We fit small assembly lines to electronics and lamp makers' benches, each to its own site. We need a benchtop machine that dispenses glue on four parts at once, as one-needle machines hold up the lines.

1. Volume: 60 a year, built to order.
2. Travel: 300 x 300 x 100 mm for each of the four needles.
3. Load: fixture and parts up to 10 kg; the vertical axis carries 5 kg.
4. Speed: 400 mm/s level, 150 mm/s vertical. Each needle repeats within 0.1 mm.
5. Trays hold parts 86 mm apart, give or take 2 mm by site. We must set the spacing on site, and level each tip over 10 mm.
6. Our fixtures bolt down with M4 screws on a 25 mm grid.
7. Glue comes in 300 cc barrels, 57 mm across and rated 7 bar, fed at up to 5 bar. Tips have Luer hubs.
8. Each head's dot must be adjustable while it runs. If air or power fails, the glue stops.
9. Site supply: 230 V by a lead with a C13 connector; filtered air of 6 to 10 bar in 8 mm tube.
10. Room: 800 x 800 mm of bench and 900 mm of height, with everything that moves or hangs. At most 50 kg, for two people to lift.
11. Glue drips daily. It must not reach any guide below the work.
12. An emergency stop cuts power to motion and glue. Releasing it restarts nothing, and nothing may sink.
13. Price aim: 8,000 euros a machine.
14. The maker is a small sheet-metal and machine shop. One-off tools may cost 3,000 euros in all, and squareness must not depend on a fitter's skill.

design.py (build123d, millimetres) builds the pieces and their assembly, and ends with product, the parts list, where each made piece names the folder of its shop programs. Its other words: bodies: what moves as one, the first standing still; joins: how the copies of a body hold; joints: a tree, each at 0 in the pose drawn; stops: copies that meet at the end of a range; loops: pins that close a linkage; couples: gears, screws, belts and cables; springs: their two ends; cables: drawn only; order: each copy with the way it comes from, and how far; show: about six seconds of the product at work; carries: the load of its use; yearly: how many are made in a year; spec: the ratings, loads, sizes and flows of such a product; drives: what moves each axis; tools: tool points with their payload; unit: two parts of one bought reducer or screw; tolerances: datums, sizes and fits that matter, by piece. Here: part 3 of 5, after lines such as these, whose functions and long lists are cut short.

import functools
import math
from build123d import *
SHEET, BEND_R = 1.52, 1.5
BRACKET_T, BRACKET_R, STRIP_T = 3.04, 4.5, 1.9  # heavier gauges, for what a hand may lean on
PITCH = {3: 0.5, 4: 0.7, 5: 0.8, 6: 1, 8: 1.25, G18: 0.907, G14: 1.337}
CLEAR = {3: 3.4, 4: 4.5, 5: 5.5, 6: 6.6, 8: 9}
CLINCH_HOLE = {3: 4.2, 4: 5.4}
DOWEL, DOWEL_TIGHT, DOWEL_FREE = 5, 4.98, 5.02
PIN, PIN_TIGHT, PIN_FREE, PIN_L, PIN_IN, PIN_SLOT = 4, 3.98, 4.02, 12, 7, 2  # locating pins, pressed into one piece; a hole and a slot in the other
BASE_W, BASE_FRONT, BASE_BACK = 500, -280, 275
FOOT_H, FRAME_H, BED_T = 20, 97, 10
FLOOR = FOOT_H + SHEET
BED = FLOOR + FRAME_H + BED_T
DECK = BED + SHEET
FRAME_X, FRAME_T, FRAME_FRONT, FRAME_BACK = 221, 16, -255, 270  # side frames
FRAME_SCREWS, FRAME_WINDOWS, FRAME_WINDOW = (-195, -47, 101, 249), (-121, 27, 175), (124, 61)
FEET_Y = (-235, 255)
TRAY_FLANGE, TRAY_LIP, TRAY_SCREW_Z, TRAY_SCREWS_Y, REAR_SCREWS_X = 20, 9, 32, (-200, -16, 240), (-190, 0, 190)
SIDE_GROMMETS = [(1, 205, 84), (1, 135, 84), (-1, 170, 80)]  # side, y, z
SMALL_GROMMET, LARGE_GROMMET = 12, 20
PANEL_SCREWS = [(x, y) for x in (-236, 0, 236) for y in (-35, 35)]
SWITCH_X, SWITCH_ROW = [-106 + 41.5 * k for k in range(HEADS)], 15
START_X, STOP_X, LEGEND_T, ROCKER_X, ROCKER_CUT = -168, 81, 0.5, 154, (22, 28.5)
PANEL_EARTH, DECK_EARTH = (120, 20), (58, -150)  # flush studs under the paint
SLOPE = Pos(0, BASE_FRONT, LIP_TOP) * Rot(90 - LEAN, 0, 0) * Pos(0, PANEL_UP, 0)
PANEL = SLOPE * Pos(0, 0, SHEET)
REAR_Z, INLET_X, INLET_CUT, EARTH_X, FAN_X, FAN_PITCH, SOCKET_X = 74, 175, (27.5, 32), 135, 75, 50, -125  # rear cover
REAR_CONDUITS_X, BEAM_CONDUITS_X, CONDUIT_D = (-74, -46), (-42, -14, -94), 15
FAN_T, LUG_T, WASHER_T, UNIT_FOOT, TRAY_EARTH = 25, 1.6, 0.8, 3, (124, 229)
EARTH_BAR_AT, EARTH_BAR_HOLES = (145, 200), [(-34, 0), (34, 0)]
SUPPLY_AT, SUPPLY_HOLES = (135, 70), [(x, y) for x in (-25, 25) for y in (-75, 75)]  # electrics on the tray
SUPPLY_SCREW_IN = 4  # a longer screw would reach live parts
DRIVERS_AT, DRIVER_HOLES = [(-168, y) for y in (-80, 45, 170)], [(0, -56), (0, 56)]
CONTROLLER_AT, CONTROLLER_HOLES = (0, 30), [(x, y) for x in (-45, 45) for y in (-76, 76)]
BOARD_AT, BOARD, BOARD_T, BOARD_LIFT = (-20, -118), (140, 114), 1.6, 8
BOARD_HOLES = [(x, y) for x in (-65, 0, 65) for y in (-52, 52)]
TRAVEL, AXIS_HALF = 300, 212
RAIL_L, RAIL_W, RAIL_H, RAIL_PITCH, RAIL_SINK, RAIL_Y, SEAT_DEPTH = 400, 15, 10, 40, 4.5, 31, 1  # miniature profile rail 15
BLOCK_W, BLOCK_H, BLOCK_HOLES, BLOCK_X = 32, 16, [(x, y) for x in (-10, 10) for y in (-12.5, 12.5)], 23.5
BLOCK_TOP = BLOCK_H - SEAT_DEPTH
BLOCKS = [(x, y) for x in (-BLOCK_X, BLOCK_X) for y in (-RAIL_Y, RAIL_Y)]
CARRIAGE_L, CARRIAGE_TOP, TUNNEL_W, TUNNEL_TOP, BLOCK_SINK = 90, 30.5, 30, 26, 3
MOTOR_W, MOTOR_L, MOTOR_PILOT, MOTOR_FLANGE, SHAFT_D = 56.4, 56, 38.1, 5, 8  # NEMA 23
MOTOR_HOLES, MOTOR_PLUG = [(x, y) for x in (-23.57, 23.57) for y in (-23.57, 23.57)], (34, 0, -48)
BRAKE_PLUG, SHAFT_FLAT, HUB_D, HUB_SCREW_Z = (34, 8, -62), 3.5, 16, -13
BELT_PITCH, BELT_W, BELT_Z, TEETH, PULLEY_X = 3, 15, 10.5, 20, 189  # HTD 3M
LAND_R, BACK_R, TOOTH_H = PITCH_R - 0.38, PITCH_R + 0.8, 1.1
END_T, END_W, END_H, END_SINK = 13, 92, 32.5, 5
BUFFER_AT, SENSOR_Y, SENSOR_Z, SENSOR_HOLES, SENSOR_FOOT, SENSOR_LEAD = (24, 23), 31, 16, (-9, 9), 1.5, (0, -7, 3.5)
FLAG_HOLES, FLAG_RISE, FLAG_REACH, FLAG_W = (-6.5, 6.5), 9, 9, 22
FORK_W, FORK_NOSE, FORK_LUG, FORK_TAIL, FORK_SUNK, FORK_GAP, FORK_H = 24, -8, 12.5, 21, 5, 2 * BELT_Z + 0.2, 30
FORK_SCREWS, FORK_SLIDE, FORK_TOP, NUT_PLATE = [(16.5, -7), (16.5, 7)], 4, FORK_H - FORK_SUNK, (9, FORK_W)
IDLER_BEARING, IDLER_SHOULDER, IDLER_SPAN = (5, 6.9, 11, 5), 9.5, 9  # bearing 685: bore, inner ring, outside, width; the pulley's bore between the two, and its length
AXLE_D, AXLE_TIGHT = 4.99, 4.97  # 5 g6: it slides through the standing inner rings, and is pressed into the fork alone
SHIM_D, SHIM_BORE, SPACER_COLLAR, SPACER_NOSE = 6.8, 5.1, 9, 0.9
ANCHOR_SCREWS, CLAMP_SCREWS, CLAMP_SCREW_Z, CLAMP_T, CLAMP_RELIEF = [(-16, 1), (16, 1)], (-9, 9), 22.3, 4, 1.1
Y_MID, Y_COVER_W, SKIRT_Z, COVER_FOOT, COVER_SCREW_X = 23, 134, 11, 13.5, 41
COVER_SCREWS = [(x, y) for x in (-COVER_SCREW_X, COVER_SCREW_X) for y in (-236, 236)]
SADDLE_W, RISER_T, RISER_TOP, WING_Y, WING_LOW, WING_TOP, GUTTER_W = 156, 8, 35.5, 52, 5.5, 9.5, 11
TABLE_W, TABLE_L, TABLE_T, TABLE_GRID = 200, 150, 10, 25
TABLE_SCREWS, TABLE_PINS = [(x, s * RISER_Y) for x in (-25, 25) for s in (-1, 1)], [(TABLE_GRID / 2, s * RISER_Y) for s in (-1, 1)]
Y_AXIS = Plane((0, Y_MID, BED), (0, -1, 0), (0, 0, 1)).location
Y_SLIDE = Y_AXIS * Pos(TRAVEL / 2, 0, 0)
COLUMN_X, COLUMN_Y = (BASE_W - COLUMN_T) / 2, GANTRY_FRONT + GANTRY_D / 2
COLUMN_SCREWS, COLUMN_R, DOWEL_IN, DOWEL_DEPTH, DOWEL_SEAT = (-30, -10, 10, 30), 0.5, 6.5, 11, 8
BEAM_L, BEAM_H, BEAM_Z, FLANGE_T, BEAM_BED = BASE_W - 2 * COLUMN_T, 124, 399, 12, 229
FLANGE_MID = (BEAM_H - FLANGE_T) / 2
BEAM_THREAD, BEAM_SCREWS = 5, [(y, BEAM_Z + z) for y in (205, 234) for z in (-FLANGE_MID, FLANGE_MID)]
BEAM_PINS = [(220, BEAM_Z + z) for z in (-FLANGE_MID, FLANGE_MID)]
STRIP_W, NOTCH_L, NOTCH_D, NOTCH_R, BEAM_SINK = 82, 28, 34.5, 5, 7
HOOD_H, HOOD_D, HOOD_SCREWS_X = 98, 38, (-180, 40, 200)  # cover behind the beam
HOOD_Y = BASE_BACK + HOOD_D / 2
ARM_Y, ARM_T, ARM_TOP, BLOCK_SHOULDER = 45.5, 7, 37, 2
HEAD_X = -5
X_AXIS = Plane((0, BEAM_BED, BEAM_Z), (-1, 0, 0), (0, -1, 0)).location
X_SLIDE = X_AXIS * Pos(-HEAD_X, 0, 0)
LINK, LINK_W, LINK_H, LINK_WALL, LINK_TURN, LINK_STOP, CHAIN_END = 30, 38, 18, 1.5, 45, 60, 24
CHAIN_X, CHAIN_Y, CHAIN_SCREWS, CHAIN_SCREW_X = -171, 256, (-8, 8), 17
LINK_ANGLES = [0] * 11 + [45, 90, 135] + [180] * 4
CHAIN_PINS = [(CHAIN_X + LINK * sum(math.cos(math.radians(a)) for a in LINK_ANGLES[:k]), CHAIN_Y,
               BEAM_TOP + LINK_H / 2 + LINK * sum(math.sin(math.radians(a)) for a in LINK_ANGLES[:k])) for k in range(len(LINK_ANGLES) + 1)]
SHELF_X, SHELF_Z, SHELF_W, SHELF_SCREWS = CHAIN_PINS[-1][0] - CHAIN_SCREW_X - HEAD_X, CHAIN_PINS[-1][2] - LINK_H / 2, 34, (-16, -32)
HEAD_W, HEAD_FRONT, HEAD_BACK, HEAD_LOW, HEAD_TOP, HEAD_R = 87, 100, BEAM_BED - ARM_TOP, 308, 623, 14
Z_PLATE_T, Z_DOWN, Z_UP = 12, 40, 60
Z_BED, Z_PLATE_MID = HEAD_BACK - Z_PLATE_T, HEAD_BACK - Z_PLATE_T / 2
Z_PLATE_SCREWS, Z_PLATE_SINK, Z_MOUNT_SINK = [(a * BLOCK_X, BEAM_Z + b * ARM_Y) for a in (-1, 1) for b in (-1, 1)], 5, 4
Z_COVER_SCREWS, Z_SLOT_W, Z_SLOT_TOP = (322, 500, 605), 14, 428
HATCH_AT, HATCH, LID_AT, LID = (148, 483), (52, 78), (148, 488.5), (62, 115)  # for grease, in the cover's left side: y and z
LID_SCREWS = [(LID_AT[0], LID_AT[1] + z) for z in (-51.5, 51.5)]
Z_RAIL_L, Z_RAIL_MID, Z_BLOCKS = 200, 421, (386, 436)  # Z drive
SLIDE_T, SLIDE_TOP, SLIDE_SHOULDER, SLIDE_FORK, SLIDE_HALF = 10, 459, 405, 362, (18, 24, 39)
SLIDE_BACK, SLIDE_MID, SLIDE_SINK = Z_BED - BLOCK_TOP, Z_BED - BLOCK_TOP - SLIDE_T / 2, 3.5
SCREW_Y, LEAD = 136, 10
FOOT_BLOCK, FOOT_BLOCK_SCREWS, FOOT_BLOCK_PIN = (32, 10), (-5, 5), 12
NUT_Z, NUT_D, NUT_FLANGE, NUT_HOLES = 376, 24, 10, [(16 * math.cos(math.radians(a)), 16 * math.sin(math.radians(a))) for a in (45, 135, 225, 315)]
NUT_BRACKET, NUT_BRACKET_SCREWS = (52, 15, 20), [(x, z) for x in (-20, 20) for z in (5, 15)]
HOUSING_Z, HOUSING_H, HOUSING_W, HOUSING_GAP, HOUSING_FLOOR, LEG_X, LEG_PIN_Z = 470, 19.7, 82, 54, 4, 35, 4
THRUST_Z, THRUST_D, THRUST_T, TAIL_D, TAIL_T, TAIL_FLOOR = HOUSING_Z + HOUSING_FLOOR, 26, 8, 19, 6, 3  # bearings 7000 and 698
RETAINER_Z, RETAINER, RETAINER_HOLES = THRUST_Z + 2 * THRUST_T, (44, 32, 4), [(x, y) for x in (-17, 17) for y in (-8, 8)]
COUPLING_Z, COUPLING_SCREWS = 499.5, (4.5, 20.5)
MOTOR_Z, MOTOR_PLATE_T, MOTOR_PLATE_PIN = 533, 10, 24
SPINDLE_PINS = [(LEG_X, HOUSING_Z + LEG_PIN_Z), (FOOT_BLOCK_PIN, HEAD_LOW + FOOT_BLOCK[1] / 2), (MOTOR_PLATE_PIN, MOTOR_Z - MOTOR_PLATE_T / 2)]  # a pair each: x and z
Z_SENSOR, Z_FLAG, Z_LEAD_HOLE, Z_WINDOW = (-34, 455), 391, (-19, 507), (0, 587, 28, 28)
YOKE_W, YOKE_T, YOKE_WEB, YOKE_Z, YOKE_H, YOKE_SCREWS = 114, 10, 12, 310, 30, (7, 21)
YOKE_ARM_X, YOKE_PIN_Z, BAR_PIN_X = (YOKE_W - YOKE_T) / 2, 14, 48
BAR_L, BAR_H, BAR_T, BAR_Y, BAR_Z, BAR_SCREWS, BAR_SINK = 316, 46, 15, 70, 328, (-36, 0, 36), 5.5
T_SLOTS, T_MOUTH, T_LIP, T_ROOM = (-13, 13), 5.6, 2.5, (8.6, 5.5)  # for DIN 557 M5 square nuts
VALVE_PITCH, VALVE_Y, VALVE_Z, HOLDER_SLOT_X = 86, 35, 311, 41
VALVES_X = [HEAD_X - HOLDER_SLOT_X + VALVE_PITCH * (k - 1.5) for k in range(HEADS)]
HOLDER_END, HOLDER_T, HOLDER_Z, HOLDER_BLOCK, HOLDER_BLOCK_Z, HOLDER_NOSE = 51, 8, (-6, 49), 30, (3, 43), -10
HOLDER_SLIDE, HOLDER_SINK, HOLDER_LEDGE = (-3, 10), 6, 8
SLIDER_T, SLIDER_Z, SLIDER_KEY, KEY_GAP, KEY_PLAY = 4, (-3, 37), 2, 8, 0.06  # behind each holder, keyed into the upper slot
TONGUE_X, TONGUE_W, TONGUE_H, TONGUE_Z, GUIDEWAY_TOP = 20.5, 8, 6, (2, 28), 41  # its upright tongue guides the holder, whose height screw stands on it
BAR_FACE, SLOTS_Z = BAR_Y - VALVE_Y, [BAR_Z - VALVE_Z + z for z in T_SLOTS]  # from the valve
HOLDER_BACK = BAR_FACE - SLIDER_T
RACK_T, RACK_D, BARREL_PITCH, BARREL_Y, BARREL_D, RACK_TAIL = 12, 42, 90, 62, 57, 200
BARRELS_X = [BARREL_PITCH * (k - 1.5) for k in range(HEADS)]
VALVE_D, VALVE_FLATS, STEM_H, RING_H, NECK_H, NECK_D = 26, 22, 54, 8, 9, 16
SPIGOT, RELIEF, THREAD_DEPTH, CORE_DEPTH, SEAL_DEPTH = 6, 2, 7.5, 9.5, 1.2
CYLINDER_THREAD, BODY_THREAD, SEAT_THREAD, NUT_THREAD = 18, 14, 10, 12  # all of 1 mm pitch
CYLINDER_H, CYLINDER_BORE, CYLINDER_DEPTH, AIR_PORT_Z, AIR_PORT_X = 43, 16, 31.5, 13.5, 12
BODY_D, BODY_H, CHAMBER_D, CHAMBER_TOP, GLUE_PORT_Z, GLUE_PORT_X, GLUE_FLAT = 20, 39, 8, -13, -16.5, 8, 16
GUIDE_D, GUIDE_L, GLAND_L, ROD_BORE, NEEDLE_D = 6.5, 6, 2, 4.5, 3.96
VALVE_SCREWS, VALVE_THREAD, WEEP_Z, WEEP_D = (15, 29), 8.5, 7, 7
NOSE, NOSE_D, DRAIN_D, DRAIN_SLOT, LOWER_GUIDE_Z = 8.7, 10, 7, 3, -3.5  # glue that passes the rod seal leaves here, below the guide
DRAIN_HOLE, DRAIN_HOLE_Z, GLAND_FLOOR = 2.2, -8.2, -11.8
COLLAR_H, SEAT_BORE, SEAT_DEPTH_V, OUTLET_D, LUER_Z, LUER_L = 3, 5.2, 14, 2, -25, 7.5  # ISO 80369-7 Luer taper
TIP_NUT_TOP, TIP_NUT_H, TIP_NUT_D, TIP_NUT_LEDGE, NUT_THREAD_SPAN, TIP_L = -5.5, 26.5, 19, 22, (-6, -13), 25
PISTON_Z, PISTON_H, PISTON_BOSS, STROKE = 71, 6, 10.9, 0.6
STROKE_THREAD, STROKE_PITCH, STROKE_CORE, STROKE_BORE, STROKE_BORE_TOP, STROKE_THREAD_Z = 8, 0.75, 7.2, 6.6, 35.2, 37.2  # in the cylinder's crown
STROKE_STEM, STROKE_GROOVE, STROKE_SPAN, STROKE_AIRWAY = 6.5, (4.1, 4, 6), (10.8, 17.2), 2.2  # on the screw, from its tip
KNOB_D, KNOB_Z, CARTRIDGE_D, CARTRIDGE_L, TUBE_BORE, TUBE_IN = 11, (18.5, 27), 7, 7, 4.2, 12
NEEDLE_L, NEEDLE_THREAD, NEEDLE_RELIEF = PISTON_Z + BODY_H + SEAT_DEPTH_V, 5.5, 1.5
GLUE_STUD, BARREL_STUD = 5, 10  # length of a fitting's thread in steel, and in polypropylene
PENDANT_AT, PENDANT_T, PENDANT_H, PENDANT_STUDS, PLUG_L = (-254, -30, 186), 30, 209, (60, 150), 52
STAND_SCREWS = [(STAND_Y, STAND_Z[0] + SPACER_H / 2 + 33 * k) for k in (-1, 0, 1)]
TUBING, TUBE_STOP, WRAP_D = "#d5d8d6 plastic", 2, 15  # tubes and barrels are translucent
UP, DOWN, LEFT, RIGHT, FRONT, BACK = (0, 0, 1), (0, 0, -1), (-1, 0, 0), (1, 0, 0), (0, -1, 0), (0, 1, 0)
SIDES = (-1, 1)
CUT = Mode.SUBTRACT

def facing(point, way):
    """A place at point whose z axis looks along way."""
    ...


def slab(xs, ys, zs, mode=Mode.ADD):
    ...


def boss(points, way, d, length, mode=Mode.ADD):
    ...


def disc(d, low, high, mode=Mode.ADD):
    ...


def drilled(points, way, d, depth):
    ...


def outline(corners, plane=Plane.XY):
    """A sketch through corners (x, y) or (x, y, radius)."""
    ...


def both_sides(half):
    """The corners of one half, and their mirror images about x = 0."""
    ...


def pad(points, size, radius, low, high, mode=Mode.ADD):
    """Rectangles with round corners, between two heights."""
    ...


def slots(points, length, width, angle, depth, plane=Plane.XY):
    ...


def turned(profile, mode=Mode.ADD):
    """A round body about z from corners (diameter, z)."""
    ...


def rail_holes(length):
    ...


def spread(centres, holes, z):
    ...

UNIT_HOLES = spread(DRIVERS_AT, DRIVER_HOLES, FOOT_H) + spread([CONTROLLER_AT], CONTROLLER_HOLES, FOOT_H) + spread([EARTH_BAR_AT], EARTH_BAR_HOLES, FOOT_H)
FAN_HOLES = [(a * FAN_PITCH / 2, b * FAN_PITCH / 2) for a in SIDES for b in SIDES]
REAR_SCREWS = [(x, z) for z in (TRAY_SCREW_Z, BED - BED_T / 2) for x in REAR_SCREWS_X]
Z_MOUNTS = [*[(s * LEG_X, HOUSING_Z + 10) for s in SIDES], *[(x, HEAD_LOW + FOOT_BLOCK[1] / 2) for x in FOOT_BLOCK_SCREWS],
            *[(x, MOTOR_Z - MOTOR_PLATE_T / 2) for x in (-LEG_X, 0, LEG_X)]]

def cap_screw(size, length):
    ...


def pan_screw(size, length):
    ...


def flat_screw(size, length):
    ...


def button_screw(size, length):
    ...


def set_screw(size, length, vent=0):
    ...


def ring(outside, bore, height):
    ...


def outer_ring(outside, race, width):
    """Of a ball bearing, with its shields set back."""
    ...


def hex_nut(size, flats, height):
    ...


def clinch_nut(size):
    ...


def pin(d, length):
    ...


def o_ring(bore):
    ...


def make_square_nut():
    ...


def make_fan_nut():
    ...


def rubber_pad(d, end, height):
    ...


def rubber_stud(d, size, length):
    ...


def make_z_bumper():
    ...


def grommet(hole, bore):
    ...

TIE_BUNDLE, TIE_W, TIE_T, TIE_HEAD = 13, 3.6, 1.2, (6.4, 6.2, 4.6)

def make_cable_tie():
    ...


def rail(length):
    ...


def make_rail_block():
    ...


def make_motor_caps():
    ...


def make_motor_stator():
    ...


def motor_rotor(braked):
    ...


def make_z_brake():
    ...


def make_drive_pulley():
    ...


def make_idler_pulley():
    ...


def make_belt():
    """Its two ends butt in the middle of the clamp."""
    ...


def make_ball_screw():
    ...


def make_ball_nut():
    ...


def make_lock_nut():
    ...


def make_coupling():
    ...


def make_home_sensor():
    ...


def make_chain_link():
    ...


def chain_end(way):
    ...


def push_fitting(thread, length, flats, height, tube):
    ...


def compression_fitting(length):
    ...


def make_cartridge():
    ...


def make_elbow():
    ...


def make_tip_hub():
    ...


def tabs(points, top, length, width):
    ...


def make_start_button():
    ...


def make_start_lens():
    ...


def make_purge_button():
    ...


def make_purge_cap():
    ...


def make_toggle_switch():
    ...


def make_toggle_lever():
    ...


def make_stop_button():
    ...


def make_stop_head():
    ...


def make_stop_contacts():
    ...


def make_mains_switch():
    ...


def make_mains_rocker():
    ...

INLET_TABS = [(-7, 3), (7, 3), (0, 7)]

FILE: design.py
def make_mains_inlet():
    wide = INLET_CUT[0] / 2 - 0.15
    with BuildPart() as inlet:
        pad([(0, 0)], (31, 36), 2, 0, 3)
        pad([(0, 0)], (2 * wide, INLET_CUT[1] - 0.3), 2, -24, 0)
        extrude(outline(both_sides([(12.3, -3.3), (12.3, 8.3), (7.3, 13.3)]), Plane.XY.offset(3)), -16.5, mode=CUT)
        for x, y in INLET_TABS:
            slab((x - 1, x + 1), (y - 2, y + 2), (-14, 1))
        tabs(INLET_TABS, -24, 8, 6.3)
        pad([(0, -10)], (24, 8), 1, 3, 4)  # fuse drawer
        extrude(outline(both_sides([(wide, -9), (wide + 0.7, -3), (wide + 0.7, -SHEET - 0.05)]), Plane.XZ.offset(5)), 8)
    return inlet.part


def make_earth_lug():
    with BuildPart() as lug:
        disc(8, 0, 1.6)
        slab((0, 14), (-2, 2), (0, 1.6))
        boss([(7, 0, 2.2)], RIGHT, 4.2, 7)
        disc(4.3, 0, 2, CUT)
    return lug.part


EARTH_WAYS = [(8 * (k - 2.5), 0, 12) for k in range(6)]


def make_earth_bar():
    with BuildPart() as bar:
        slab((-40, 40), (-5, 5), (0, UNIT_FOOT))
        slab((-26, 26), (-5, 5), (UNIT_FOOT, 9.5))
        boss(EARTH_WAYS, DOWN, 6, 2.5)
        drilled([(x, y, 0) for x, y in EARTH_BAR_HOLES], UP, CLEAR[4], UNIT_FOOT)
    return bar.part


def make_fan_frame():
    with BuildPart() as frame:
        pad([(0, 0)], (60, 60), 4, 0, 25)
        disc(57, 0, 25, CUT)
        disc(31, 0, 3)
        slab((-29, 29), (-2, 2), (0, 3))
        slab((-2, 2), (-29, 29), (0, 3))
        drilled([(x, y, 0) for x, y in FAN_HOLES], UP, CLEAR[4], 25)
    return frame.part


def make_fan_rotor():
    with BuildPart() as rotor:
        disc(30, 3, 24)
        with Locations(*[Rot(0, 0, 360 / 7 * k) * Pos(20, 0, 14) * Rot(50, 0, 0) for k in range(7)]):
            Box(14, 18, 1)
    return rotor.part


SUPPLY_TERMINALS = [(9.5 * (k - 4), -100, 19.5) for k in range(9)]  # three plus, three minus, earth, neutral, live


def make_power_supply():
    with BuildPart() as supply:
        slab((-57.5, 57.5), (-90.5, 107.5), (0, 30))
        slab((-44, 44), (-107.5, -90.5), (0, 17))
        boss(SUPPLY_TERMINALS, DOWN, 6.6, 2.5)
        slots([(0, 12 * k) for k in range(-6, 8)], 90, 5, 0, -2, Plane.XY.offset(30))
        drilled([(x, y, 0) for x, y in SUPPLY_HOLES], UP, 4, SUPPLY_SCREW_IN)
    return supply.part


DRIVER_PLUGS = {"power": (43, -42, 24), "motor": (43, -18, 24), "signal": (43, 30, 24)}


def make_stepper_driver():
    with BuildPart() as driver:
        slab((-38, 38), (-61, 61), (0, 3))
        slab((-38, 38), (-50, 50), (3, 34))
        for k in range(7):  # cooling fins
            slab((-34 + 6 * k, -31 + 6 * k), (-50, 50), (26, 34), CUT)
        for (x, y, z), half in zip(DRIVER_PLUGS.values(), (6, 11, 16)):
            slab((38, x + 5), (y - half, y + half), (8, z))
        drilled([(x, y, 0) for x, y in DRIVER_HOLES], UP, CLEAR[4], 3)
    return driver.part


CONTROLLER_PLUGS = {**{f"step {k + 1}": (-46, -50 + 22 * k, 34) for k in range(3)}, **{f"home {k + 1}": (-30 + 20 * k, 60, 34) for k in range(3)}, "pendant": (-46, 30, 34),
                    "start": (-20, -60, 34), "outputs": (2, -60, 34), "power": (24, -60, 34), "stop": (46, -60, 34)}


def make_motion_controller():
    with BuildPart() as controller:
        slab((-55, 55), (-82, 82), (0, 3))
        slab((-55, 55), (-70, 70), (3, 26))
        pad([p[:2] for p in CONTROLLER_PLUGS.values()], (14, 14), 1, 26, 34)
        drilled([(x, y, 0) for x, y in CONTROLLER_HOLES], UP, CLEAR[4], 3)
    return controller.part


def make_pendant_socket():
    with BuildPart() as part:
        turned([(0, -12), (16, -12), (16, 0), (19, 0), (19, 2), (16, 2), (16, 4), (18.5, 4), (18.5, 12), (15, 12), (15, 28), (9, 36), (0, 36)])
    return part.part


@functools.cache
def pendant_shape():
    with BuildPart() as shape:
        extrude(outline(both_sides([(41, 0, 14), (41, 103, 30), (52, 127, 30), (52, PENDANT_H - 3, 16), (20, PENDANT_H, 100)])), PENDANT_T)
        fillet(shape.edges().group_by(Axis.Z)[-1] + shape.edges().group_by(Axis.Z)[0], 5)
    return shape.part


GRIP_ROOM = [(32, 16, 3), (60, 16), (60, 126), (43, 126), (32, 104, 20)]
SCREEN_Y, SCREEN, BEZEL, KEYPAD_Y, KEYPAD, KEY_SINK, JOG_AT = 163, (62, 47), (82, 76), 65, (58, 102), 1.5, (-6.5, 75)


def make_pendant_case():
    with BuildPart() as case:
        add(pendant_shape())
        for s in SIDES:
            extrude(outline([(s * c[0], *c[1:]) for c in GRIP_ROOM]), PENDANT_T, mode=CUT)
        pad([(0, SCREEN_Y - 2)], BEZEL, 12, PENDANT_T - KEY_SINK, PENDANT_T, CUT)
        pad([(0, KEYPAD_Y)], KEYPAD, 6, PENDANT_T - KEY_SINK, PENDANT_T, CUT)
        boss([(0, y, 0) for y in PENDANT_STUDS], DOWN, 4, 2)
        boss([(0, y, -SHEET - 0.2) for y in PENDANT_STUDS], DOWN, 8, 2)
    return case.part


def make_pendant_grip():
    with BuildPart() as grip:
        add(pendant_shape())
        extrude(outline(GRIP_ROOM), PENDANT_T, mode=Mode.INTERSECT)
    return grip.part


def make_pendant_bezel():
    with BuildPart() as bezel:
        pad([(0, SCREEN_Y - 2)], BEZEL, 12, 0, 1)
        pad([(0, SCREEN_Y)], SCREEN, 1, 0, 1, CUT)
    return bezel.part


def tile(size, radius, height):
    with BuildPart() as part:
        pad([(0, 0)], size, radius, 0, height)
    return part.part


def make_pendant_keypad():
    with BuildPart() as keys:
        pad([(0, KEYPAD_Y)], KEYPAD, 6, 0, 1)
        grid = [(13 * (a - 1.5), 24 + 10 * b) for a in range(4) for b in range(7)]
        pad([(x, y) for x, y in grid if y < 60 or (x > 13 and y > 70)], (10.5, 7.5), 1.5, 1, 2.4)
    return keys.part


def make_pendant_jog_key():
    with BuildPart() as key:
        extrude(outline(both_sides([(1, -14), (6, -5), (2, -5), (2, -2), (7, -2), (7, -4.5), (18, 0), (7, 4.5), (7, 2), (2, 2), (2, 5), (6, 5), (1, 14)])), 1.4)
    return key.part


def make_pendant_plug():
    with BuildPart() as plug:
        extrude(outline(both_sides([(5, -PLUG_L), (5, -42), (11, -28), (17, -26, 2), (17, -4, 1), (10, -4), (10, 0)])), 7.5, both=True)  # DE-9 hood
        boss([(s * 13, -24, 0) for s in SIDES], FRONT, 5.5, 24)  # jack screws
    return plug.part


# ================================================================ parts list: what each piece is, and where its copies sit
PIECES, SHAPES, PLACES = {}, {}, {}
ALUMINIUM, EXTRUDED, STEEL, STRONG_STEEL, STAINLESS, BRASS = "aluminium 6061-T6", "aluminium 6063-T6", "steel DC01", "structural steel S355", "stainless steel 303", "brass C360"
GREY, BRIGHT, BLACK, DYED, ZINC, YELLOW_ZINC = "#c3c6b6 paint", "aluminium", "black paint", "black anodised", "zinc steel", "brass"
CAP, PAN, FLAT, BUTTON, GRUB = "ISO4762", "ISO7045", "ISO10642", "ISO7380", "ISO4026"


def made(name, material, finish, places, **more):
    folder = name.lower().replace(" ", "_")
    PIECES[name], SHAPES[name], PLACES[name] = {"folder": folder, "material": material, "finish": finish, **more}, globals()[f"make_{folder}"], places


def standard(name, sold_as, shape, places, **more):
    PIECES[name], SHAPES[name], PLACES[name] = {"bought": sold_as, **more}, shape, places


def bought(name, sold_as, shape, places, material, finish, grams=None, **more):
    standard(name, sold_as, shape, places, material=material, finish=finish, **more, **({"grams": grams} if grams else {}))


def screws(name, kind, size, length, places, finish="blackened steel"):
    shape = {CAP: cap_screw, PAN: pan_screw, FLAT: flat_screw, BUTTON: button_screw, GRUB: set_screw}[kind]
    standard(name, f"{kind} M{size}x{length}", lambda: shape(size, length), places, finish=finish)


def clinch_nuts(name, size, places):
    standard(name, f"CLINCH M{size}", lambda: clinch_nut(size), places)


def pins(name, places):
    standard(name, f"ISO2338 {PIN}x{PIN_L}", lambda: pin(PIN, PIN_L), above(places, -PIN_IN))


def seals(name, bore, places):
    standard(name, f"ORING {bore}x1.5", lambda: o_ring(bore), places, material="rubber FKM")


def bearings(name, sold_as, sizes, places, **more):
    bore, race, outside, width = sizes
    standard(f"{name} inner ring", sold_as, lambda: ring(race, bore, width), places, **more)
    standard(f"{name} outer ring", sold_as, lambda: outer_ring(outside, race, width), places, **more)


def male(d, start, end, pitch=None):
    return [{"male": True, "d": d, "pitch": pitch or PITCH[d], "from": [0, 0, start], "to": [0, 0, end]}]


def female(d, points, way, depth, pitch=None):
    return [{"male": False, "d": d, "pitch": pitch or PITCH[d], "from": list(p), "to": [a + depth * b for a, b in zip(p, way)]} for p in points]


def panel_nuts(name, size, pitch, flats, height, places, material="brass", finish="chrome"):
    bought(name, f"panel nut M{size} x {pitch}, {flats} across flats, {height} high", lambda: hex_nut(size, flats, height), places, material, finish,
           threads=female(size, [(0, 0, 0)], UP, height, pitch))


def fittings(name, kind, places, finish="chrome"):
    label, thread, length, flats, height, tube = kind
    bought(name, f"push-in fitting {label}, {tube} mm tube, straight, 10 bar", lambda: push_fitting(thread, length, flats, height, tube), places, "brass", finish,
           threads=male(thread, 0, -length))


def on(frames, points, way=UP):
    """Places at these points of each frame, looking along way."""
    return [frame * facing(point, way) for frame in frames for point in points]


def above(frames, *heights):
    return on(frames, [(0, 0, z) for z in heights])


def within(frames, *places):
    return [frame * place for frame in frames for place in places]


def copies(name):
    shape = SHAPES[name]()
    return [place * shape for place in PLACES[name]]


# ---------------------------------------------------------------- base
BENCH, WALL, REAR = [Location()], BASE_W / 2, BASE_BACK + SHEET
made("Frame plate", ALUMINIUM, BRIGHT, [Y_AXIS])
made("Side frame", ALUMINIUM, BRIGHT, on(BENCH, [(s * FRAME_X, 0, FLOOR) for s in SIDES], RIGHT))
screws("Frame screw", FLAT, 6, 20, on(BENCH, [(s * FRAME_X, y, BED) for s in SIDES for y in FRAME_SCREWS]))
standard("Column dowel", "ISO2338 5x20", lambda: pin(DOWEL, 20), on(BENCH, [(s * (COLUMN_X - DOWEL_IN), COLUMN_Y, DECK + DOWEL_DEPTH) for s in SIDES], DOWN))
made("Base shell", STEEL, GREY, BENCH)
made("Left wall", STEEL, GREY, BENCH)
made("Right wall", STEEL, GREY, BENCH)
clinch_nuts("Panel clinch nut", 3, on([SLOPE], [(x, y, -SHEET) for x, y in PANEL_SCREWS], DOWN))
clinch_nuts("Wall clinch nut", 4, on(BENCH, [(SHEET - WALL, y, z) for y, z in STAND_SCREWS], RIGHT))
bought("Side grommet", "rubber grommet for a 12 hole, bore 8", lambda: grommet(SMALL_GROMMET, 8), [facing((s * WALL, y, z), (s, 0, 0)) for s, y, z in SIDE_GROMMETS], "rubber", "black rubber", 1)

made("Bottom tray", STEEL, GREY, BENCH)
clinch_nuts("Rim clinch nut", 3, [*[facing((s * (WALL - 2 * SHEET), y, TRAY_SCREW_Z), (-s, 0, 0)) for s in SIDES for y in TRAY_SCREWS_Y],
                                  *on(BENCH, [(x, BASE_BACK - SHEET, TRAY_SCREW_Z) for x in REAR_SCREWS_X], FRONT)])
screws("Tray screw", PAN, 3, 6, [facing((s * WALL, y, TRAY_SCREW_Z), (s, 0, 0)) for s in SIDES for y in TRAY_SCREWS_Y], YELLOW_ZINC)
FEET, FOOT = on(BENCH, [(s * FRAME_X, y, FOOT_H) for s in SIDES for y in FEET_Y], DOWN), "rubber machine foot 30 x 20, stud M8 x 20, 39 kg"
bought("Foot stud", FOOT, lambda: rubber_stud(30, 8, 20), FEET, "steel", ZINC, 19, threads=male(8, 0, -20))
bought("Foot pad", FOOT, lambda: rubber_pad(30, 27, FOOT_H), FEET, "rubber", "black rubber", 15)

SUPPLY, CONTROLLER, RELAY_BOARD = Pos(*SUPPLY_AT, FLOOR), Pos(*CONTROLLER_AT, FLOOR), Pos(*BOARD_AT, FOOT_H + BOARD_LIFT)
DRIVERS = [Pos(x, y, FLOOR) for x, y in DRIVERS_AT]
bought("Power supply", "enclosed power supply 230 V to 24 V 200 W, 8.8 A", make_power_supply, [SUPPLY], "aluminium", BRIGHT, 660, threads=female(4, spread([(0, 0)], SUPPLY_HOLES, 0), UP, SUPPLY_SCREW_IN))
screws("Supply screw", PAN, 4, 5, on(BENCH, spread([SUPPLY_AT], SUPPLY_HOLES, FOOT_H), DOWN), YELLOW_ZINC)
bought("Stepper driver", "microstepping driver 20 to 50 V, 4.2 A peak, step and direction inputs", make_stepper_driver, DRIVERS, "aluminium", BLACK, 280)
bought("Motion controller", "three-axis dispensing motion controller 24 V 6 W, 8 inputs, 8 outputs of 0.5 A", make_motion_controller, [CONTROLLER], "steel", "dark grey paint", 450)
bought("Earth bar", "earth terminal bar, 6 ways, 4 mm2", make_earth_bar, [Pos(*EARTH_BAR_AT, FLOOR)], "brass", "brass")
clinch_nuts("Unit clinch nut", 4, on(BENCH, UNIT_HOLES, DOWN))
screws("Unit screw", PAN, 4, 8, above(on(BENCH, UNIT_HOLES), SHEET + UNIT_FOOT), YELLOW_ZINC)
standard("Board standoff", "STANDOFF M3x8", lambda: ring(CLINCH_HOLE[3], 3, BOARD_LIFT), on(BENCH, spread([BOARD_AT], BOARD_HOLES, FOOT_H)))
made("Relay board", "FR4", "green plastic", [RELAY_BOARD])
screws("Board screw", PAN, 3, 6, above(PLACES["Board standoff"], BOARD_LIFT + BOARD_T), YELLOW_ZINC)

# ---------------------------------------------------------------- front panel
made("Front panel", STEEL, GREY, [SLOPE])

screws("Panel screw", PAN, 3, 6, on([PANEL], [(x, y, 0) for x, y in PANEL_SCREWS]), YELLOW_ZINC)
START, START_BUTTON = on([PANEL], [(START_X, 0, 0)]), "rectangular push button 16 mm, momentary, 2 NO, 24 V 3 A"
bought("Start button", START_BUTTON, make_start_button, START, "PA6", "black plastic", 9, threads=male(16, 0, -14, 1))
bought("Start lens", START_BUTTON, make_start_lens, START, "PC", "#22c45a plastic", 1)
panel_nuts("Start nut", 16, 1, 19, 3, on(START, [(0, 0, -SHEET)], DOWN))
TOGGLES, TOGGLE = on([PANEL], [(x, SWITCH_ROW, -SHEET) for x in SWITCH_X]), "miniature toggle switch, on-off, 3 A"
bought("Head switch", TOGGLE, make_toggle_switch, TOGGLES, "brass", "chrome", 3, threads=male(6, 0, 9, 0.75))
bought("Head switch lever", TOGGLE, make_toggle_lever, TOGGLES, "brass", "chrome")
panel_nuts("Head switch nut", 6, 0.75, 9, 2, above(TOGGLES, SHEET))
PURGES, PURGE = on([PANEL], [(x, -SWITCH_ROW, 0) for x in SWITCH_X]), "domed push button 12 mm, momentary, 2 A"
bought("Purge button", PURGE, make_purge_button, PURGES, "brass", "chrome", 8, threads=male(12, 0, -12, 0.75))
bought("Purge cap", PURGE, make_purge_cap, PURGES, "PC", "#4fc47c plastic", 1)
panel_nuts("Purge nut", 12, 0.75, 14, 2, on(PURGES, [(0, 0, -SHEET)], DOWN))
STOP, STOP_BUTTON = on([PANEL], [(STOP_X, 0, LEGEND_T)]), "emergency stop button 22 mm, mushroom head, twist release, 2 NC, 6 A"
bought("Stop legend disc", "yellow legend disc 40 for 22 mm buttons", lambda: ring(40, 22.3, LEGEND_T), above(STOP, -LEGEND_T), "PVC", "#e8b01c plastic", 1)
bought("Stop button", STOP_BUTTON, make_stop_button, STOP, "PA6", "#e8b01c plastic", 15, threads=male(22, 0, -13, 1))
bought("Stop head", STOP_BUTTON, make_stop_head, STOP, "PA6", "#c8142c plastic", 10)
bought("Stop contacts", STOP_BUTTON, make_stop_contacts, STOP, "PA6", "black plastic", 28)
panel_nuts("Stop nut", 22, 1, 27, 6, on(STOP, [(0, 0, -LEGEND_T - SHEET)], DOWN), "PA6", "black plastic")
ROCKER, MAINS_SWITCH = on([PANEL], [(ROCKER_X, 0, 0)]), "lit mains rocker switch, 2-pole, 16 A, 230 V, snap-in"
bought("Mains switch", MAINS_SWITCH, make_mains_switch, ROCKER, "PA6", "black plastic", 14)
bought("Mains rocker", MAINS_SWITCH, make_mains_rocker, ROCKER, "PC", "#d81e14 plastic", 2)

# ---------------------------------------------------------------- rear cover
made("Rear cover", STEEL, GREY, on(BENCH, [(0, REAR, 0)], FRONT))
screws("Rear screw", PAN, 3, 6, on(BENCH, [(x, REAR, z) for x, z in REAR_SCREWS], BACK), YELLOW_ZINC)
INLET = Plane((INLET_X, REAR, REAR_Z), LEFT, BACK).location
bought("Mains inlet", "IEC C14 inlet 230 V 10 A with 3.15 A slow fuse, snap-in", make_mains_inlet, [INLET], "PA6", "black plastic", 18)
EARTH = on(BENCH, [(EARTH_X, REAR, REAR_Z)], FRONT) + on(BENCH, [(*TRAY_EARTH, FOOT_H)]) + on([PANEL], [(*PANEL_EARTH, 0)], DOWN)
standard("Earth stud", "STUD M4x12", lambda: pin(4, 12), EARTH, finish=GREY)  # pressed in before coating; its thread is masked
standard("Deck earth stud", "STUD M4x20", lambda: pin(4, 20), on(BENCH, [(*DECK_EARTH, DECK)], DOWN), finish=GREY)  # its lug lies on the bare frame plate
EARTH_SEATS = above(EARTH, SHEET) + above(PLACES["Deck earth stud"], SHEET + BED_T)
bought("Earth lug", "crimp ring lug M4 for an earth wire of 1.5 mm2", make_earth_lug, EARTH_SEATS, "copper", ZINC, 1)
bought("Earth lock washer", "toothed lock washer DIN 6798 A M4", lambda: ring(8, 4.3, WASHER_T), above(EARTH_SEATS, LUG_T), "steel", ZINC)
standard("Earth nut", "ISO4032 M4", lambda: hex_nut(4, 7, 3.2), above(EARTH_SEATS, LUG_T + WASHER_T))
FAN_AT, FAN = on(BENCH, [(FAN_X, BASE_BACK, REAR_Z)], FRONT), "fan 60 x 25, 24 V 2 W, 38 m3/h"
bought("Fan frame", FAN, make_fan_frame, FAN_AT, "PBT-GF30", "black plastic", 40)
bought("Fan rotor", FAN, make_fan_rotor, FAN_AT, "PBT-GF30", "black plastic", 24)
screws("Fan screw", PAN, 4, 35, on(FAN_AT, [(x, y, -SHEET) for x, y in FAN_HOLES], DOWN), YELLOW_ZINC)
standard("Fan nut", "ISO10511 M4", make_fan_nut, on(FAN_AT, [(x, y, FAN_T) for x, y in FAN_HOLES]))
SOCKET = on(BENCH, [(SOCKET_X, REAR, REAR_Z)], BACK)
bought("Pendant socket", "keyed circular connector 16 mm, 8-pole, socket with its cable plug", make_pendant_socket, SOCKET, "zinc", "chrome", 26, threads=male(16, 0, -12, 1))
panel_nuts("Socket nut", 16, 1, 19, 3, on(SOCKET, [(0, 0, -SHEET)], DOWN))
bought("Harness grommet", "rubber grommet for a 20 hole, bore 15", lambda: grommet(LARGE_GROMMET, CONDUIT_D),
       on(BENCH, [(x, REAR, REAR_Z) for x in REAR_CONDUITS_X], BACK) + on(BENCH, [(x, HOOD_Y, BEAM_Z - HOOD_H / 2) for x in BEAM_CONDUITS_X], DOWN), "rubber", "black rubber", 2)
bought("Cable tie", "cable tie 3.6 x 140, nylon, 180 N", make_cable_tie,  # behind the grommet at each end of a harness, it takes a pull
       within(PLACES["Harness grommet"][:4], Pos(0, 0, -SHEET - 2 - TIE_HEAD[1] / 2) * Rot(90, 0, 0)), "PA6", "black plastic", 0.7)

# ---------------------------------------------------------------- belt axes: the first half of each list is Y, the second X
AXES, SLIDES = [Y_AXIS, X_AXIS], [Y_SLIDE, X_SLIDE]
GUIDE = "miniature profile rail guide 15, {} long, with two carriages of 4.61 kN"
BLOCK_THREADS = female(3, [(x, y, BLOCK_H) for x, y in BLOCK_HOLES], DOWN, 4)
bought("Rail", GUIDE.format(RAIL_L), lambda: rail(RAIL_L), on(AXES, [(0, s * RAIL_Y, -SEAT_DEPTH) for s in SIDES]), "steel", "steel", 424)
screws("Rail screw", CAP, 3, 10, on(PLACES["Rail"], [(x, 0, RAIL_H - RAIL_SINK) for x in rail_holes(RAIL_L)]))
bought("Rail block", GUIDE.format(RAIL_L), make_rail_block, on(SLIDES, [(x, y, -SEAT_DEPTH) for x, y in BLOCKS]), "steel", "steel", 59, threads=BLOCK_THREADS)
made("Y saddle", ALUMINIUM, BRIGHT, [Y_SLIDE])
made("X carriage", ALUMINIUM, BRIGHT, [X_SLIDE])
screws("Block screw", CAP, 3, 16, on(SLIDES, spread(BLOCKS, BLOCK_HOLES, CARRIAGE_TOP - BLOCK_SINK)))

MOTORS, STEPPER = on(AXES, [(-PULLEY_X, 0, -BED_T)]), "stepper motor NEMA 23, 56 long, 1.2 N m, 2.8 A, D shaft 8"
MOTOR_SEATS = [(x, y, -MOTOR_FLANGE) for x, y in MOTOR_HOLES]
bought("Motor case", STEPPER, make_motor_caps, MOTORS, "aluminium", BRIGHT, 130)
bought("Motor stator", STEPPER, make_motor_stator, MOTORS, "steel", BLACK, 370)
bought("Motor rotor", STEPPER, lambda: motor_rotor(False), MOTORS, "steel", "steel", 200)
screws("Motor screw", CAP, 4, 12, on(MOTORS, MOTOR_SEATS, DOWN))
PULLEYS, FORKS = on(AXES, [(-PULLEY_X, 0, BELT_Z)]), on(AXES, [(PULLEY_X, 0, 0)])
bought("Drive pulley", "timing pulley HTD 3M, 20 teeth, for a 15 belt, bore 8", make_drive_pulley, PULLEYS, "aluminium", BRIGHT, 13,
       threads=female(3, [(HUB_D / 2, 0, HUB_SCREW_Z)], LEFT, 4.5) + female(3, [(0, HUB_D / 2, HUB_SCREW_Z)], FRONT, 4.5))
screws("Pulley flat screw, thread lock", GRUB, 3, 4, on(PULLEYS, [(SHAFT_FLAT + 4, 0, HUB_SCREW_Z)], RIGHT))
screws("Pulley side screw, thread lock", GRUB, 3, 4, on(PULLEYS, [(0, SHAFT_D / 2 + 4, HUB_SCREW_Z)], BACK))
made("Idler fork", ALUMINIUM, BRIGHT, FORKS)
bought("Idler pulley", "idler pulley HTD 3M, 20 teeth, for a 15 belt, bore 11", make_idler_pulley, above(FORKS, BELT_Z), "aluminium", BRIGHT, 8)
bearings("Idler bearing", "BEARING 685", IDLER_BEARING, above(FORKS, 1, BELT_Z + IDLER_SPAN / 2))
made("Idler spacer", STAINLESS, "stainless steel", above(FORKS, BELT_Z))
bought("Idler shim", "shim washer 5 x 6.8 x 1", lambda: ring(SHIM_D, SHIM_BORE, 1), above(FORKS, 0, 2 * BELT_Z - 1), "steel", "steel", 0.1)
bought("Idler pin", "hardened and ground parallel pin 5 g6 x 30", lambda: pin(AXLE_D, FORK_H), above(FORKS, -FORK_SUNK), "steel", "steel")
made("Fork nut plate", STRONG_STEEL, ZINC, above(FORKS[:1], -BED_T - BRACKET_T) + above(FORKS[1:], FORK_TOP))
standard("Fork washer", "ISO7089 M4", lambda: ring(9, 4.3, WASHER_T),  # Y is locked from above, X from behind
         on(FORKS[:1], [(x, y, FORK_TOP) for x, y in FORK_SCREWS]) + on(FORKS[1:], [(x, y, -BED_T) for x, y in FORK_SCREWS], DOWN))
screws("Fork screw", CAP, 4, 40, above(PLACES["Fork washer"], WASHER_T))
bought("Belt", "timing belt HTD 3M, 15 wide, open, cut to 816", make_belt, above(AXES, BELT_Z), "rubber", "black rubber", 30, flexible=True)
made("Belt anchor", ALUMINIUM, BRIGHT, SLIDES)
made("Belt clamp", ALUMINIUM, BRIGHT, on(SLIDES, [(0, LAND_R, 0)]))
screws("Belt clamp screw", BUTTON, 3, 10, on(SLIDES, [(x, LAND_R + CLAMP_T, CLAMP_SCREW_Z) for x in CLAMP_SCREWS], BACK))
screws("Anchor screw", FLAT, 4, 12, on(SLIDES, [(x, y, CARRIAGE_TOP) for x, y in ANCHOR_SCREWS]))

ENDS = within(AXES, *[Rot(0, 0, angle) * Pos(AXIS_HALF, 0, 0) for angle in (0, 180)])
made("End block", ALUMINIUM, DYED, ENDS)
screws("End block screw", CAP, 4, 16, on(ENDS, [(END_T / 2, s * RAIL_Y, -BED_T) for s in SIDES], DOWN))
screws("Tension screw", CAP, 4, 16, on(AXES, [(AXIS_HALF + END_T - END_SINK, 0, BELT_Z)], RIGHT))
BUFFERS, BUFFER = on(ENDS, [(0, *BUFFER_AT)], LEFT), "polyurethane stop buffer 15 x 16, 90 Shore A, stud M4 x 10"  # met 1 past the travel; gives 2.4 at full speed and load
bought("Buffer stud", BUFFER, lambda: rubber_stud(15, 4, 10), BUFFERS, "steel", ZINC, 4, threads=male(4, 0, -10))
bought("Buffer", BUFFER, lambda: rubber_pad(15, 14, 16), BUFFERS, "TPU", "black rubber", 3)

made("Y cover", STEEL, GREY, [Pos(0, Y_MID, DECK)])
screws("Y cover screw", PAN, 4, 10, on(PLACES["Y cover"], [(x, y, SHEET) for x, y in COVER_SCREWS]), YELLOW_ZINC)
made("Table", ALUMINIUM, BRIGHT, above([Y_SLIDE], RISER_TOP))
pins("Table pin", on(PLACES["Table"], [(x, y, 0) for x, y in TABLE_PINS]))
screws("Table screw", CAP, 4, 12, on(PLACES["Table"], [(x, y, TABLE_T / 2) for x, y in TABLE_SCREWS]), ZINC)

# ---------------------------------------------------------------- gantry
made("Beam", EXTRUDED, GREY, [X_AXIS])
made("Left column", ALUMINIUM, GREY, [Pos(-COLUMN_X, COLUMN_Y, DECK)])
made("Right column", ALUMINIUM, GREY, [Pos(COLUMN_X, COLUMN_Y, DECK)])
pins("Beam pin", [facing((s * BEAM_L / 2, y, z), (s, 0, 0)) for s in SIDES for y, z in BEAM_PINS])
screws("Beam screw", CAP, BEAM_THREAD, 30, [facing((s * (WALL - BEAM_SINK), y, z), (s, 0, 0)) for s in SIDES for y, z in BEAM_SCREWS])
screws("Column screw", CAP, 8, 25, on(BENCH, [(s * COLUMN_X, COLUMN_Y + y, BED - BED_T) for s in SIDES for y in COLUMN_SCREWS], DOWN))
made("X cover", STEEL, GREY, above([X_AXIS], END_H))
screws("X cover screw", PAN, 4, 8, on(ENDS[2:], [(END_T / 2, s * RAIL_Y, END_H + STRIP_T) for s in SIDES]), YELLOW_ZINC)
made("Beam hood", STEEL, GREY, on(BENCH, [(0, BASE_BACK, BEAM_Z)], BACK))
screws("Hood screw", PAN, 4, 8, on(PLACES["Beam hood"], [(x, s * FLANGE_MID, SHEET) for x in HOOD_SCREWS_X for s in SIDES]), YELLOW_ZINC)

CHAIN = "drag chain 15 x 30, pitch 30, 18 links with two end brackets"
bought("Chain link", CHAIN, make_chain_link, [Pos(p) * Rot(0, -angle, 0) for p, angle in zip(CHAIN_PINS, LINK_ANGLES)], "PA6-GF30", "black plastic", 7)
bought("Chain fixed end", CHAIN, lambda: chain_end(-1), [Pos(CHAIN_PINS[0])], "PA6-GF30", "black plastic", 5)
bought("Chain moving end", CHAIN, lambda: chain_end(1), [Pos(CHAIN_PINS[-1]) * Rot(0, 0, 180)], "PA6-GF30", "black plastic", 5)
screws("Chain screw", BUTTON, 3, 8, on([Pos(CHAIN_PINS[0]), Pos(CHAIN_PINS[-1])], [(-CHAIN_SCREW_X, y, LINK_WALL - LINK_H / 2) for y in CHAIN_SCREWS]))
SHELF = [Pos(HEAD_X + SHELF_X, HEAD_BACK, SHELF_Z)]
made("Chain bracket", STRONG_STEEL, GREY, SHELF)
clinch_nuts("Chain clinch nut", 3, on(SHELF, [(0, CHAIN_Y + y - HEAD_BACK, -BRACKET_T) for y in CHAIN_SCREWS], DOWN))
screws("Chain bracket screw", CAP, 4, 12, on(SHELF, [(0, BRACKET_T, z) for z in SHELF_SCREWS], BACK))

# ---------------------------------------------------------------- Z axis
HEAD = [Pos(HEAD_X, 0, 0)]
Z_FACE, SPINDLE = on(HEAD, [(0, Z_BED, 0)], FRONT), on(HEAD, [(0, SCREW_Y, 0)])
made("Z plate", ALUMINIUM, BRIGHT, Z_FACE)
pins("Carriage pin", on([X_SLIDE], [(0, s * ARM_Y, ARM_TOP) for s in SIDES]))
pins("Spindle pin", on(Z_FACE, [(s * x, z, 0) for x, z in SPINDLE_PINS for s in SIDES], DOWN))
screws("Z plate screw", CAP, 4, 16, on(Z_FACE, [(x, z, -Z_PLATE_SINK) for x, z in Z_PLATE_SCREWS]))
bought("Z rail", GUIDE.format(Z_RAIL_L), lambda: rail(Z_RAIL_L), within(Z_FACE, Pos(0, Z_RAIL_MID, -SEAT_DEPTH) * Rot(0, 0, 90)), "steel", "steel", 212)
screws("Z rail screw", CAP, 3, 10, on(PLACES["Z rail"], [(x, 0, RAIL_H - RAIL_SINK) for x in rail_holes(Z_RAIL_L)]))
bought("Z rail block", GUIDE.format(Z_RAIL_L), make_rail_block, within(Z_FACE, *[Pos(0, z, -SEAT_DEPTH) * Rot(0, 0, 90) for z in Z_BLOCKS]), "steel", "steel", 59, threads=BLOCK_THREADS)
made("Z slide", ALUMINIUM, BRIGHT, above(Z_FACE, BLOCK_TOP))
screws("Z block screw", CAP, 3, 10, on(PLACES["Z rail block"], [(x, y, BLOCK_H + SLIDE_T - SLIDE_SINK) for x, y in BLOCK_HOLES]))

BALL_SCREW = "ball screw 12 x 10, 200 long, ends machined, with flange nut"
bought("Ball screw", BALL_SCREW, make_ball_screw, above(SPINDLE, THRUST_Z), "steel", "steel", 155, threads=male(10, 2 * THRUST_T, 24.5, 1))
bought("Ball nut", BALL_SCREW, make_ball_nut, above(SPINDLE, NUT_Z), "steel", "steel", 140)
made("Nut bracket", ALUMINIUM, BRIGHT, above(SPINDLE, NUT_Z))
screws("Ball nut screw", CAP, 4, 16, on(SPINDLE, [(x, y, NUT_Z - NUT_FLANGE) for x, y in NUT_HOLES], DOWN))
screws("Nut bracket screw", CAP, 4, 40, on(SPINDLE, [(x, -NUT_BRACKET[1], NUT_Z + z) for x, z in NUT_BRACKET_SCREWS], FRONT))
made("Bearing housing", ALUMINIUM, BRIGHT, above(SPINDLE, HOUSING_Z))
bearings("Thrust bearing", "angular contact ball bearing 7000, 10 x 26 x 8, sealed", (10, 15.1, THRUST_D, THRUST_T), above(SPINDLE, THRUST_Z, THRUST_Z + THRUST_T), material="steel")
made("Bearing retainer", ALUMINIUM, BRIGHT, above(SPINDLE, RETAINER_Z))
screws("Retainer screw", CAP, 3, 10, on(SPINDLE, [(x, y, RETAINER_Z + RETAINER[2]) for x, y in RETAINER_HOLES]))
bought("Lock nut, thread lock", "bearing lock nut M10 x 1, 14 across flats", make_lock_nut, above(SPINDLE, RETAINER_Z), "steel", "blackened steel", 6, threads=female(10, [(0, 0, 0)], UP, 8.5, 1))
made("Tail support", ALUMINIUM, BRIGHT, above(SPINDLE, HEAD_LOW))
bearings("Tail bearing", "BEARING 698", (SHAFT_D, 11.5, TAIL_D, TAIL_T), above(SPINDLE, HEAD_LOW + FOOT_BLOCK[1] - TAIL_T))
made("Motor plate", ALUMINIUM, BRIGHT, above(SPINDLE, MOTOR_Z))
screws("Z mount screw", CAP, 4, 16, on(Z_FACE, [(x, z, Z_MOUNT_SINK - Z_PLATE_T) for x, z in Z_MOUNTS], DOWN))
standard("Z bumper", "FOOT 10x3", make_z_bumper, on(HEAD, [(0, SLIDE_MID, HEAD_LOW + FOOT_BLOCK[1])], DOWN) + on(HEAD, [(0, SLIDE_MID, MOTOR_Z - MOTOR_PLATE_T)]))
bought("Coupling", "slit shaft coupling 20 x 25, bores 8, 2 N m", make_coupling, above(SPINDLE, COUPLING_Z), "aluminium", BRIGHT, 16,
       threads=female(4, [(0, -10, z) for z in COUPLING_SCREWS], BACK, 6.5))
screws("Coupling screw, thread lock", GRUB, 4, 6, on(SPINDLE, [(0, -SHAFT_FLAT - 6, COUPLING_Z + z) for z in COUPLING_SCREWS], FRONT))
Z_MOTOR, BRAKED_STEPPER = within(SPINDLE, Plane((0, 0, MOTOR_Z), BACK, DOWN).location), f"{STEPPER}, with spring brake 1 N m, 24 V 5 W"
bought("Z motor case", BRAKED_STEPPER, make_motor_caps, Z_MOTOR, "aluminium", BRIGHT, 130)
bought("Z motor stator", BRAKED_STEPPER, make_motor_stator, Z_MOTOR, "steel", BLACK, 370)
bought("Z motor rotor", BRAKED_STEPPER, lambda: motor_rotor(True), within(Z_MOTOR, Rot(0, 0, 180)), "steel", "steel", 220)
bought("Z brake", BRAKED_STEPPER, make_z_brake, Z_MOTOR, "steel", BLACK, 330)
screws("Z motor screw", CAP, 4, 12, on(Z_MOTOR, MOTOR_SEATS, DOWN))
made("Z cover", STEEL, GREY, on(HEAD, [(0, HEAD_FRONT, HEAD_LOW)]))
LID_SEATS = on(HEAD, [(-HEAD_W / 2, y, z) for y, z in LID_SCREWS], RIGHT)
clinch_nuts("Hatch clinch nut", 3, LID_SEATS)
made("Hatch lid", STEEL, GREY, on(HEAD, [(-HEAD_W / 2 - SHEET, *LID_AT)], LEFT))
screws("Hatch screw", PAN, 3, 6, on(LID_SEATS, [(0, 0, -2 * SHEET)], DOWN), YELLOW_ZINC)
screws("Z cover screw", PAN, 3, 6, within(HEAD, *[facing((s * (HEAD_W / 2 + SHEET), Z_PLATE_MID, z), (s, 0, 0)) for s in SIDES for z in Z_COVER_SCREWS]), YELLOW_ZINC)

SENSORS = on(AXES, [(-AXIS_HALF, SENSOR_Y, SENSOR_Z)], RIGHT) + within(Z_FACE, Pos(*Z_SENSOR, 0) * Rot(0, 0, 90))  # Y, X, Z
FLAGS = within(SLIDES, Plane((-CARRIAGE_L / 2, SENSOR_Y, SENSOR_Z), FRONT, LEFT).location) + within(Z_FACE, Plane((Z_SENSOR[0], Z_FLAG, BLOCK_TOP), BACK, DOWN).location)
bought("Home sensor", "slotted photo sensor, 5 gap, 24 V, NPN", make_home_sensor, SENSORS, "PBT-GF30", "black plastic", 3)
screws("Sensor screw", BUTTON, 3, 6, on(SENSORS, [(x, 0, SENSOR_FOOT) for x in SENSOR_HOLES]))
made("Home flag", STEEL, ZINC, FLAGS)
screws("Flag screw", BUTTON, 3, 6, on(FLAGS, [(x, FLAG_RISE, SHEET) for x in FLAG_HOLES]))

# ---------------------------------------------------------------- valve bar and the four valves
BAR, VALVES = on(HEAD, [(0, BAR_Y, BAR_Z)], FRONT), [Pos(x, VALVE_Y, VALVE_Z) for x in VALVES_X]
made("Bar yoke", ALUMINIUM, BRIGHT, on(HEAD, [(0, BAR_Y + BAR_T, YOKE_Z)]))
pins("Yoke pin", on(HEAD, [(s * YOKE_ARM_X, SLIDE_BACK - SLIDE_T, YOKE_Z + YOKE_PIN_Z) for s in SIDES], BACK) + on(BAR, [(s * BAR_PIN_X, 0, -BAR_T) for s in SIDES]))
screws("Yoke screw", CAP, 5, 20, on(HEAD, [(s * YOKE_ARM_X, SLIDE_BACK, YOKE_Z + z) for s in SIDES for z in YOKE_SCREWS], BACK))
made("Valve bar", ALUMINIUM, BRIGHT, BAR)
screws("Bar screw", CAP, 5, 20, on(BAR, [(x, 0, -BAR_SINK) for x in BAR_SCREWS]), ZINC)
HOLDER_SEATS = on(VALVES, [(HOLDER_SLOT_X, BAR_FACE, z) for z in SLOTS_Z], FRONT)
bought("Slot nut", "square nut DIN 557 M5", make_square_nut, on(HOLDER_SEATS, [(0, 0, -T_LIP)], DOWN), "steel", ZINC, 1.4, threads=female(5, [(0, 0, 0)], UP, 4))
made("Holder slider", ALUMINIUM, BRIGHT, VALVES)
made("Valve holder", ALUMINIUM, BRIGHT, VALVES)
screws("Height screw", GRUB, 4, 20, on(VALVES, [(TONGUE_X, HOLDER_BACK - TONGUE_H / 2, TONGUE_Z[1] + 20)]), ZINC)
standard("Holder washer", "ISO7089 M5", lambda: ring(10, 5.3, 1), above(HOLDER_SEATS, SLIDER_T + HOLDER_T))
screws("Holder screw", CAP, 5, 20, above(PLACES["Holder washer"], 1), ZINC)
screws("Valve screw", CAP, 5, 20, on(VALVES, [(HOLDER_BLOCK - HOLDER_SINK, 0, z) for z in VALVE_SCREWS], RIGHT), ZINC)

made("Valve yoke", ALUMINIUM, BRIGHT, VALVES, threads=male(CYLINDER_THREAD, STEM_H + RELIEF, STEM_H + SPIGOT, 1) + male(BODY_THREAD, -RELIEF, -SPIGOT, 1))
made("Needle guide", BRASS, "brass", within(VALVES, Pos(0, 0, LOWER_GUIDE_Z), facing((0, 0, STEM_H + SPIGOT), DOWN)))
made("Air cylinder", ALUMINIUM, DYED, above(VALVES, STEM_H),
     threads=female(CYLINDER_THREAD, [(0, 0, 0)], UP, THREAD_DEPTH, 1) + female(STROKE_THREAD, [(0, 0, CYLINDER_H)], DOWN, CYLINDER_H - STROKE_THREAD_Z, STROKE_PITCH))
made("Fluid body", STAINLESS, "stainless steel", VALVES,
     threads=female(BODY_THREAD, [(0, 0, 0)], DOWN, THREAD_DEPTH, 1) + female(SEAT_THREAD, [(0, 0, -BODY_H)], UP, THREAD_DEPTH, 1))
SEATS = above(VALVES, -BODY_H)
made("Valve seat", STAINLESS, "stainless steel", SEATS, threads=male(SEAT_THREAD, RELIEF, SPIGOT, 1) + male(NUT_THREAD, *NUT_THREAD_SPAN, 1))
made("Tip nut", STAINLESS, "stainless steel", above(SEATS, TIP_NUT_TOP), threads=female(NUT_THREAD, [(0, 0, 0)], DOWN, THREAD_DEPTH, 1))
made("Needle", "stainless steel 420", "stainless steel", above(SEATS, -SEAT_DEPTH_V), threads=male(3, NEEDLE_L + NEEDLE_RELIEF, NEEDLE_L + NEEDLE_THREAD))
made("Piston", BRASS, "brass", above(VALVES, PISTON_Z), threads=female(3, [(0, 0, 0)], UP, NEEDLE_THREAD + 1))  # on the needle with thread lock
made("Closing spring", "spring steel", "steel", above(VALVES, PISTON_Z + PISTON_H))
seals("Piston seal", 13, above(VALVES, PISTON_Z + PISTON_H / 2))  # it, its bore and the rod seals are fitted with PTFE grease
seals("Cylinder seal", CYLINDER_THREAD, above(VALVES, STEM_H + SEAL_DEPTH / 2))
seals("Air rod seal", 4, above(VALVES, STEM_H + SPIGOT - GUIDE_L - GLAND_L / 2))
seals("Glue rod seal", 4, above(VALVES, GLAND_FLOOR + 0.8))
bought("Seal washer", "PTFE washer M4, 4.3 x 9 x 0.8", lambda: ring(9, 4.3, WASHER_T), above(VALVES, -CORE_DEPTH), "PTFE", "white plastic")  # backs the O-ring under the drain
seals("Seat seal", SEAT_THREAD, above(SEATS, SEAL_DEPTH / 2))
STROKE_SCREWS = above(VALVES, PISTON_Z + PISTON_BOSS + STROKE)
made("Stroke screw", STAINLESS, "stainless steel", STROKE_SCREWS, threads=male(STROKE_THREAD, *STROKE_SPAN, STROKE_PITCH))

seals("Stroke screw seal", 4, above(STROKE_SCREWS, sum(STROKE_GROOVE[1:]) / 2))
panel_nuts("Stroke lock nut", STROKE_THREAD, STROKE_PITCH, 10, 2, above(VALVES, STEM_H + CYLINDER_H))
TIP = "dispensing tip 20 gauge, Luer hub"
bought("Tip hub", TIP, make_tip_hub, above(SEATS, LUER_Z), "PP", "#5c7f3c plastic", 0.3)
bought("Tip cannula", TIP, lambda: ring(0.9, 0.6, 13), above(SEATS, LUER_Z - TIP_L), "stainless steel", "stainless steel")
bought("Closing port", "push-in cartridge, 4 mm tube, for a 7 bore, 10 bar", make_cartridge, above(STROKE_SCREWS, KNOB_Z[1] - TUBE_IN - TUBE_STOP), "brass", "black plastic", 1)
ELBOWS = on(VALVES, [(AIR_PORT_X, 0, STEM_H + AIR_PORT_Z)], RIGHT)
bought("Opening port", "push-in swivel elbow M5, 4 mm tube, 10 bar", make_elbow, ELBOWS, "brass", "black plastic", 5, threads=male(5, 0, -4))
bought("Glue port", "compression fitting M6 with sealing ring, 6 mm tube, 10 bar", lambda: compression_fitting(GLUE_STUD), on(VALVES, [(GLUE_PORT_X, 0, GLUE_PORT_Z)], RIGHT),
       "brass", "brass", threads=male(6, 0, -GLUE_STUD))

# ---------------------------------------------------------------- barrels and solenoid valves
RACK = on(HEAD, [(0, BARREL_Y, HEAD_TOP)])
BARRELS, BARREL = on(HEAD, [(x, BARREL_Y, 0) for x in BARRELS_X]), "glue barrel 300 cc with wiper piston, screw cap, gasket and both fittings, 7 bar"
made("Barrel rack", ALUMINIUM, BRIGHT, RACK)
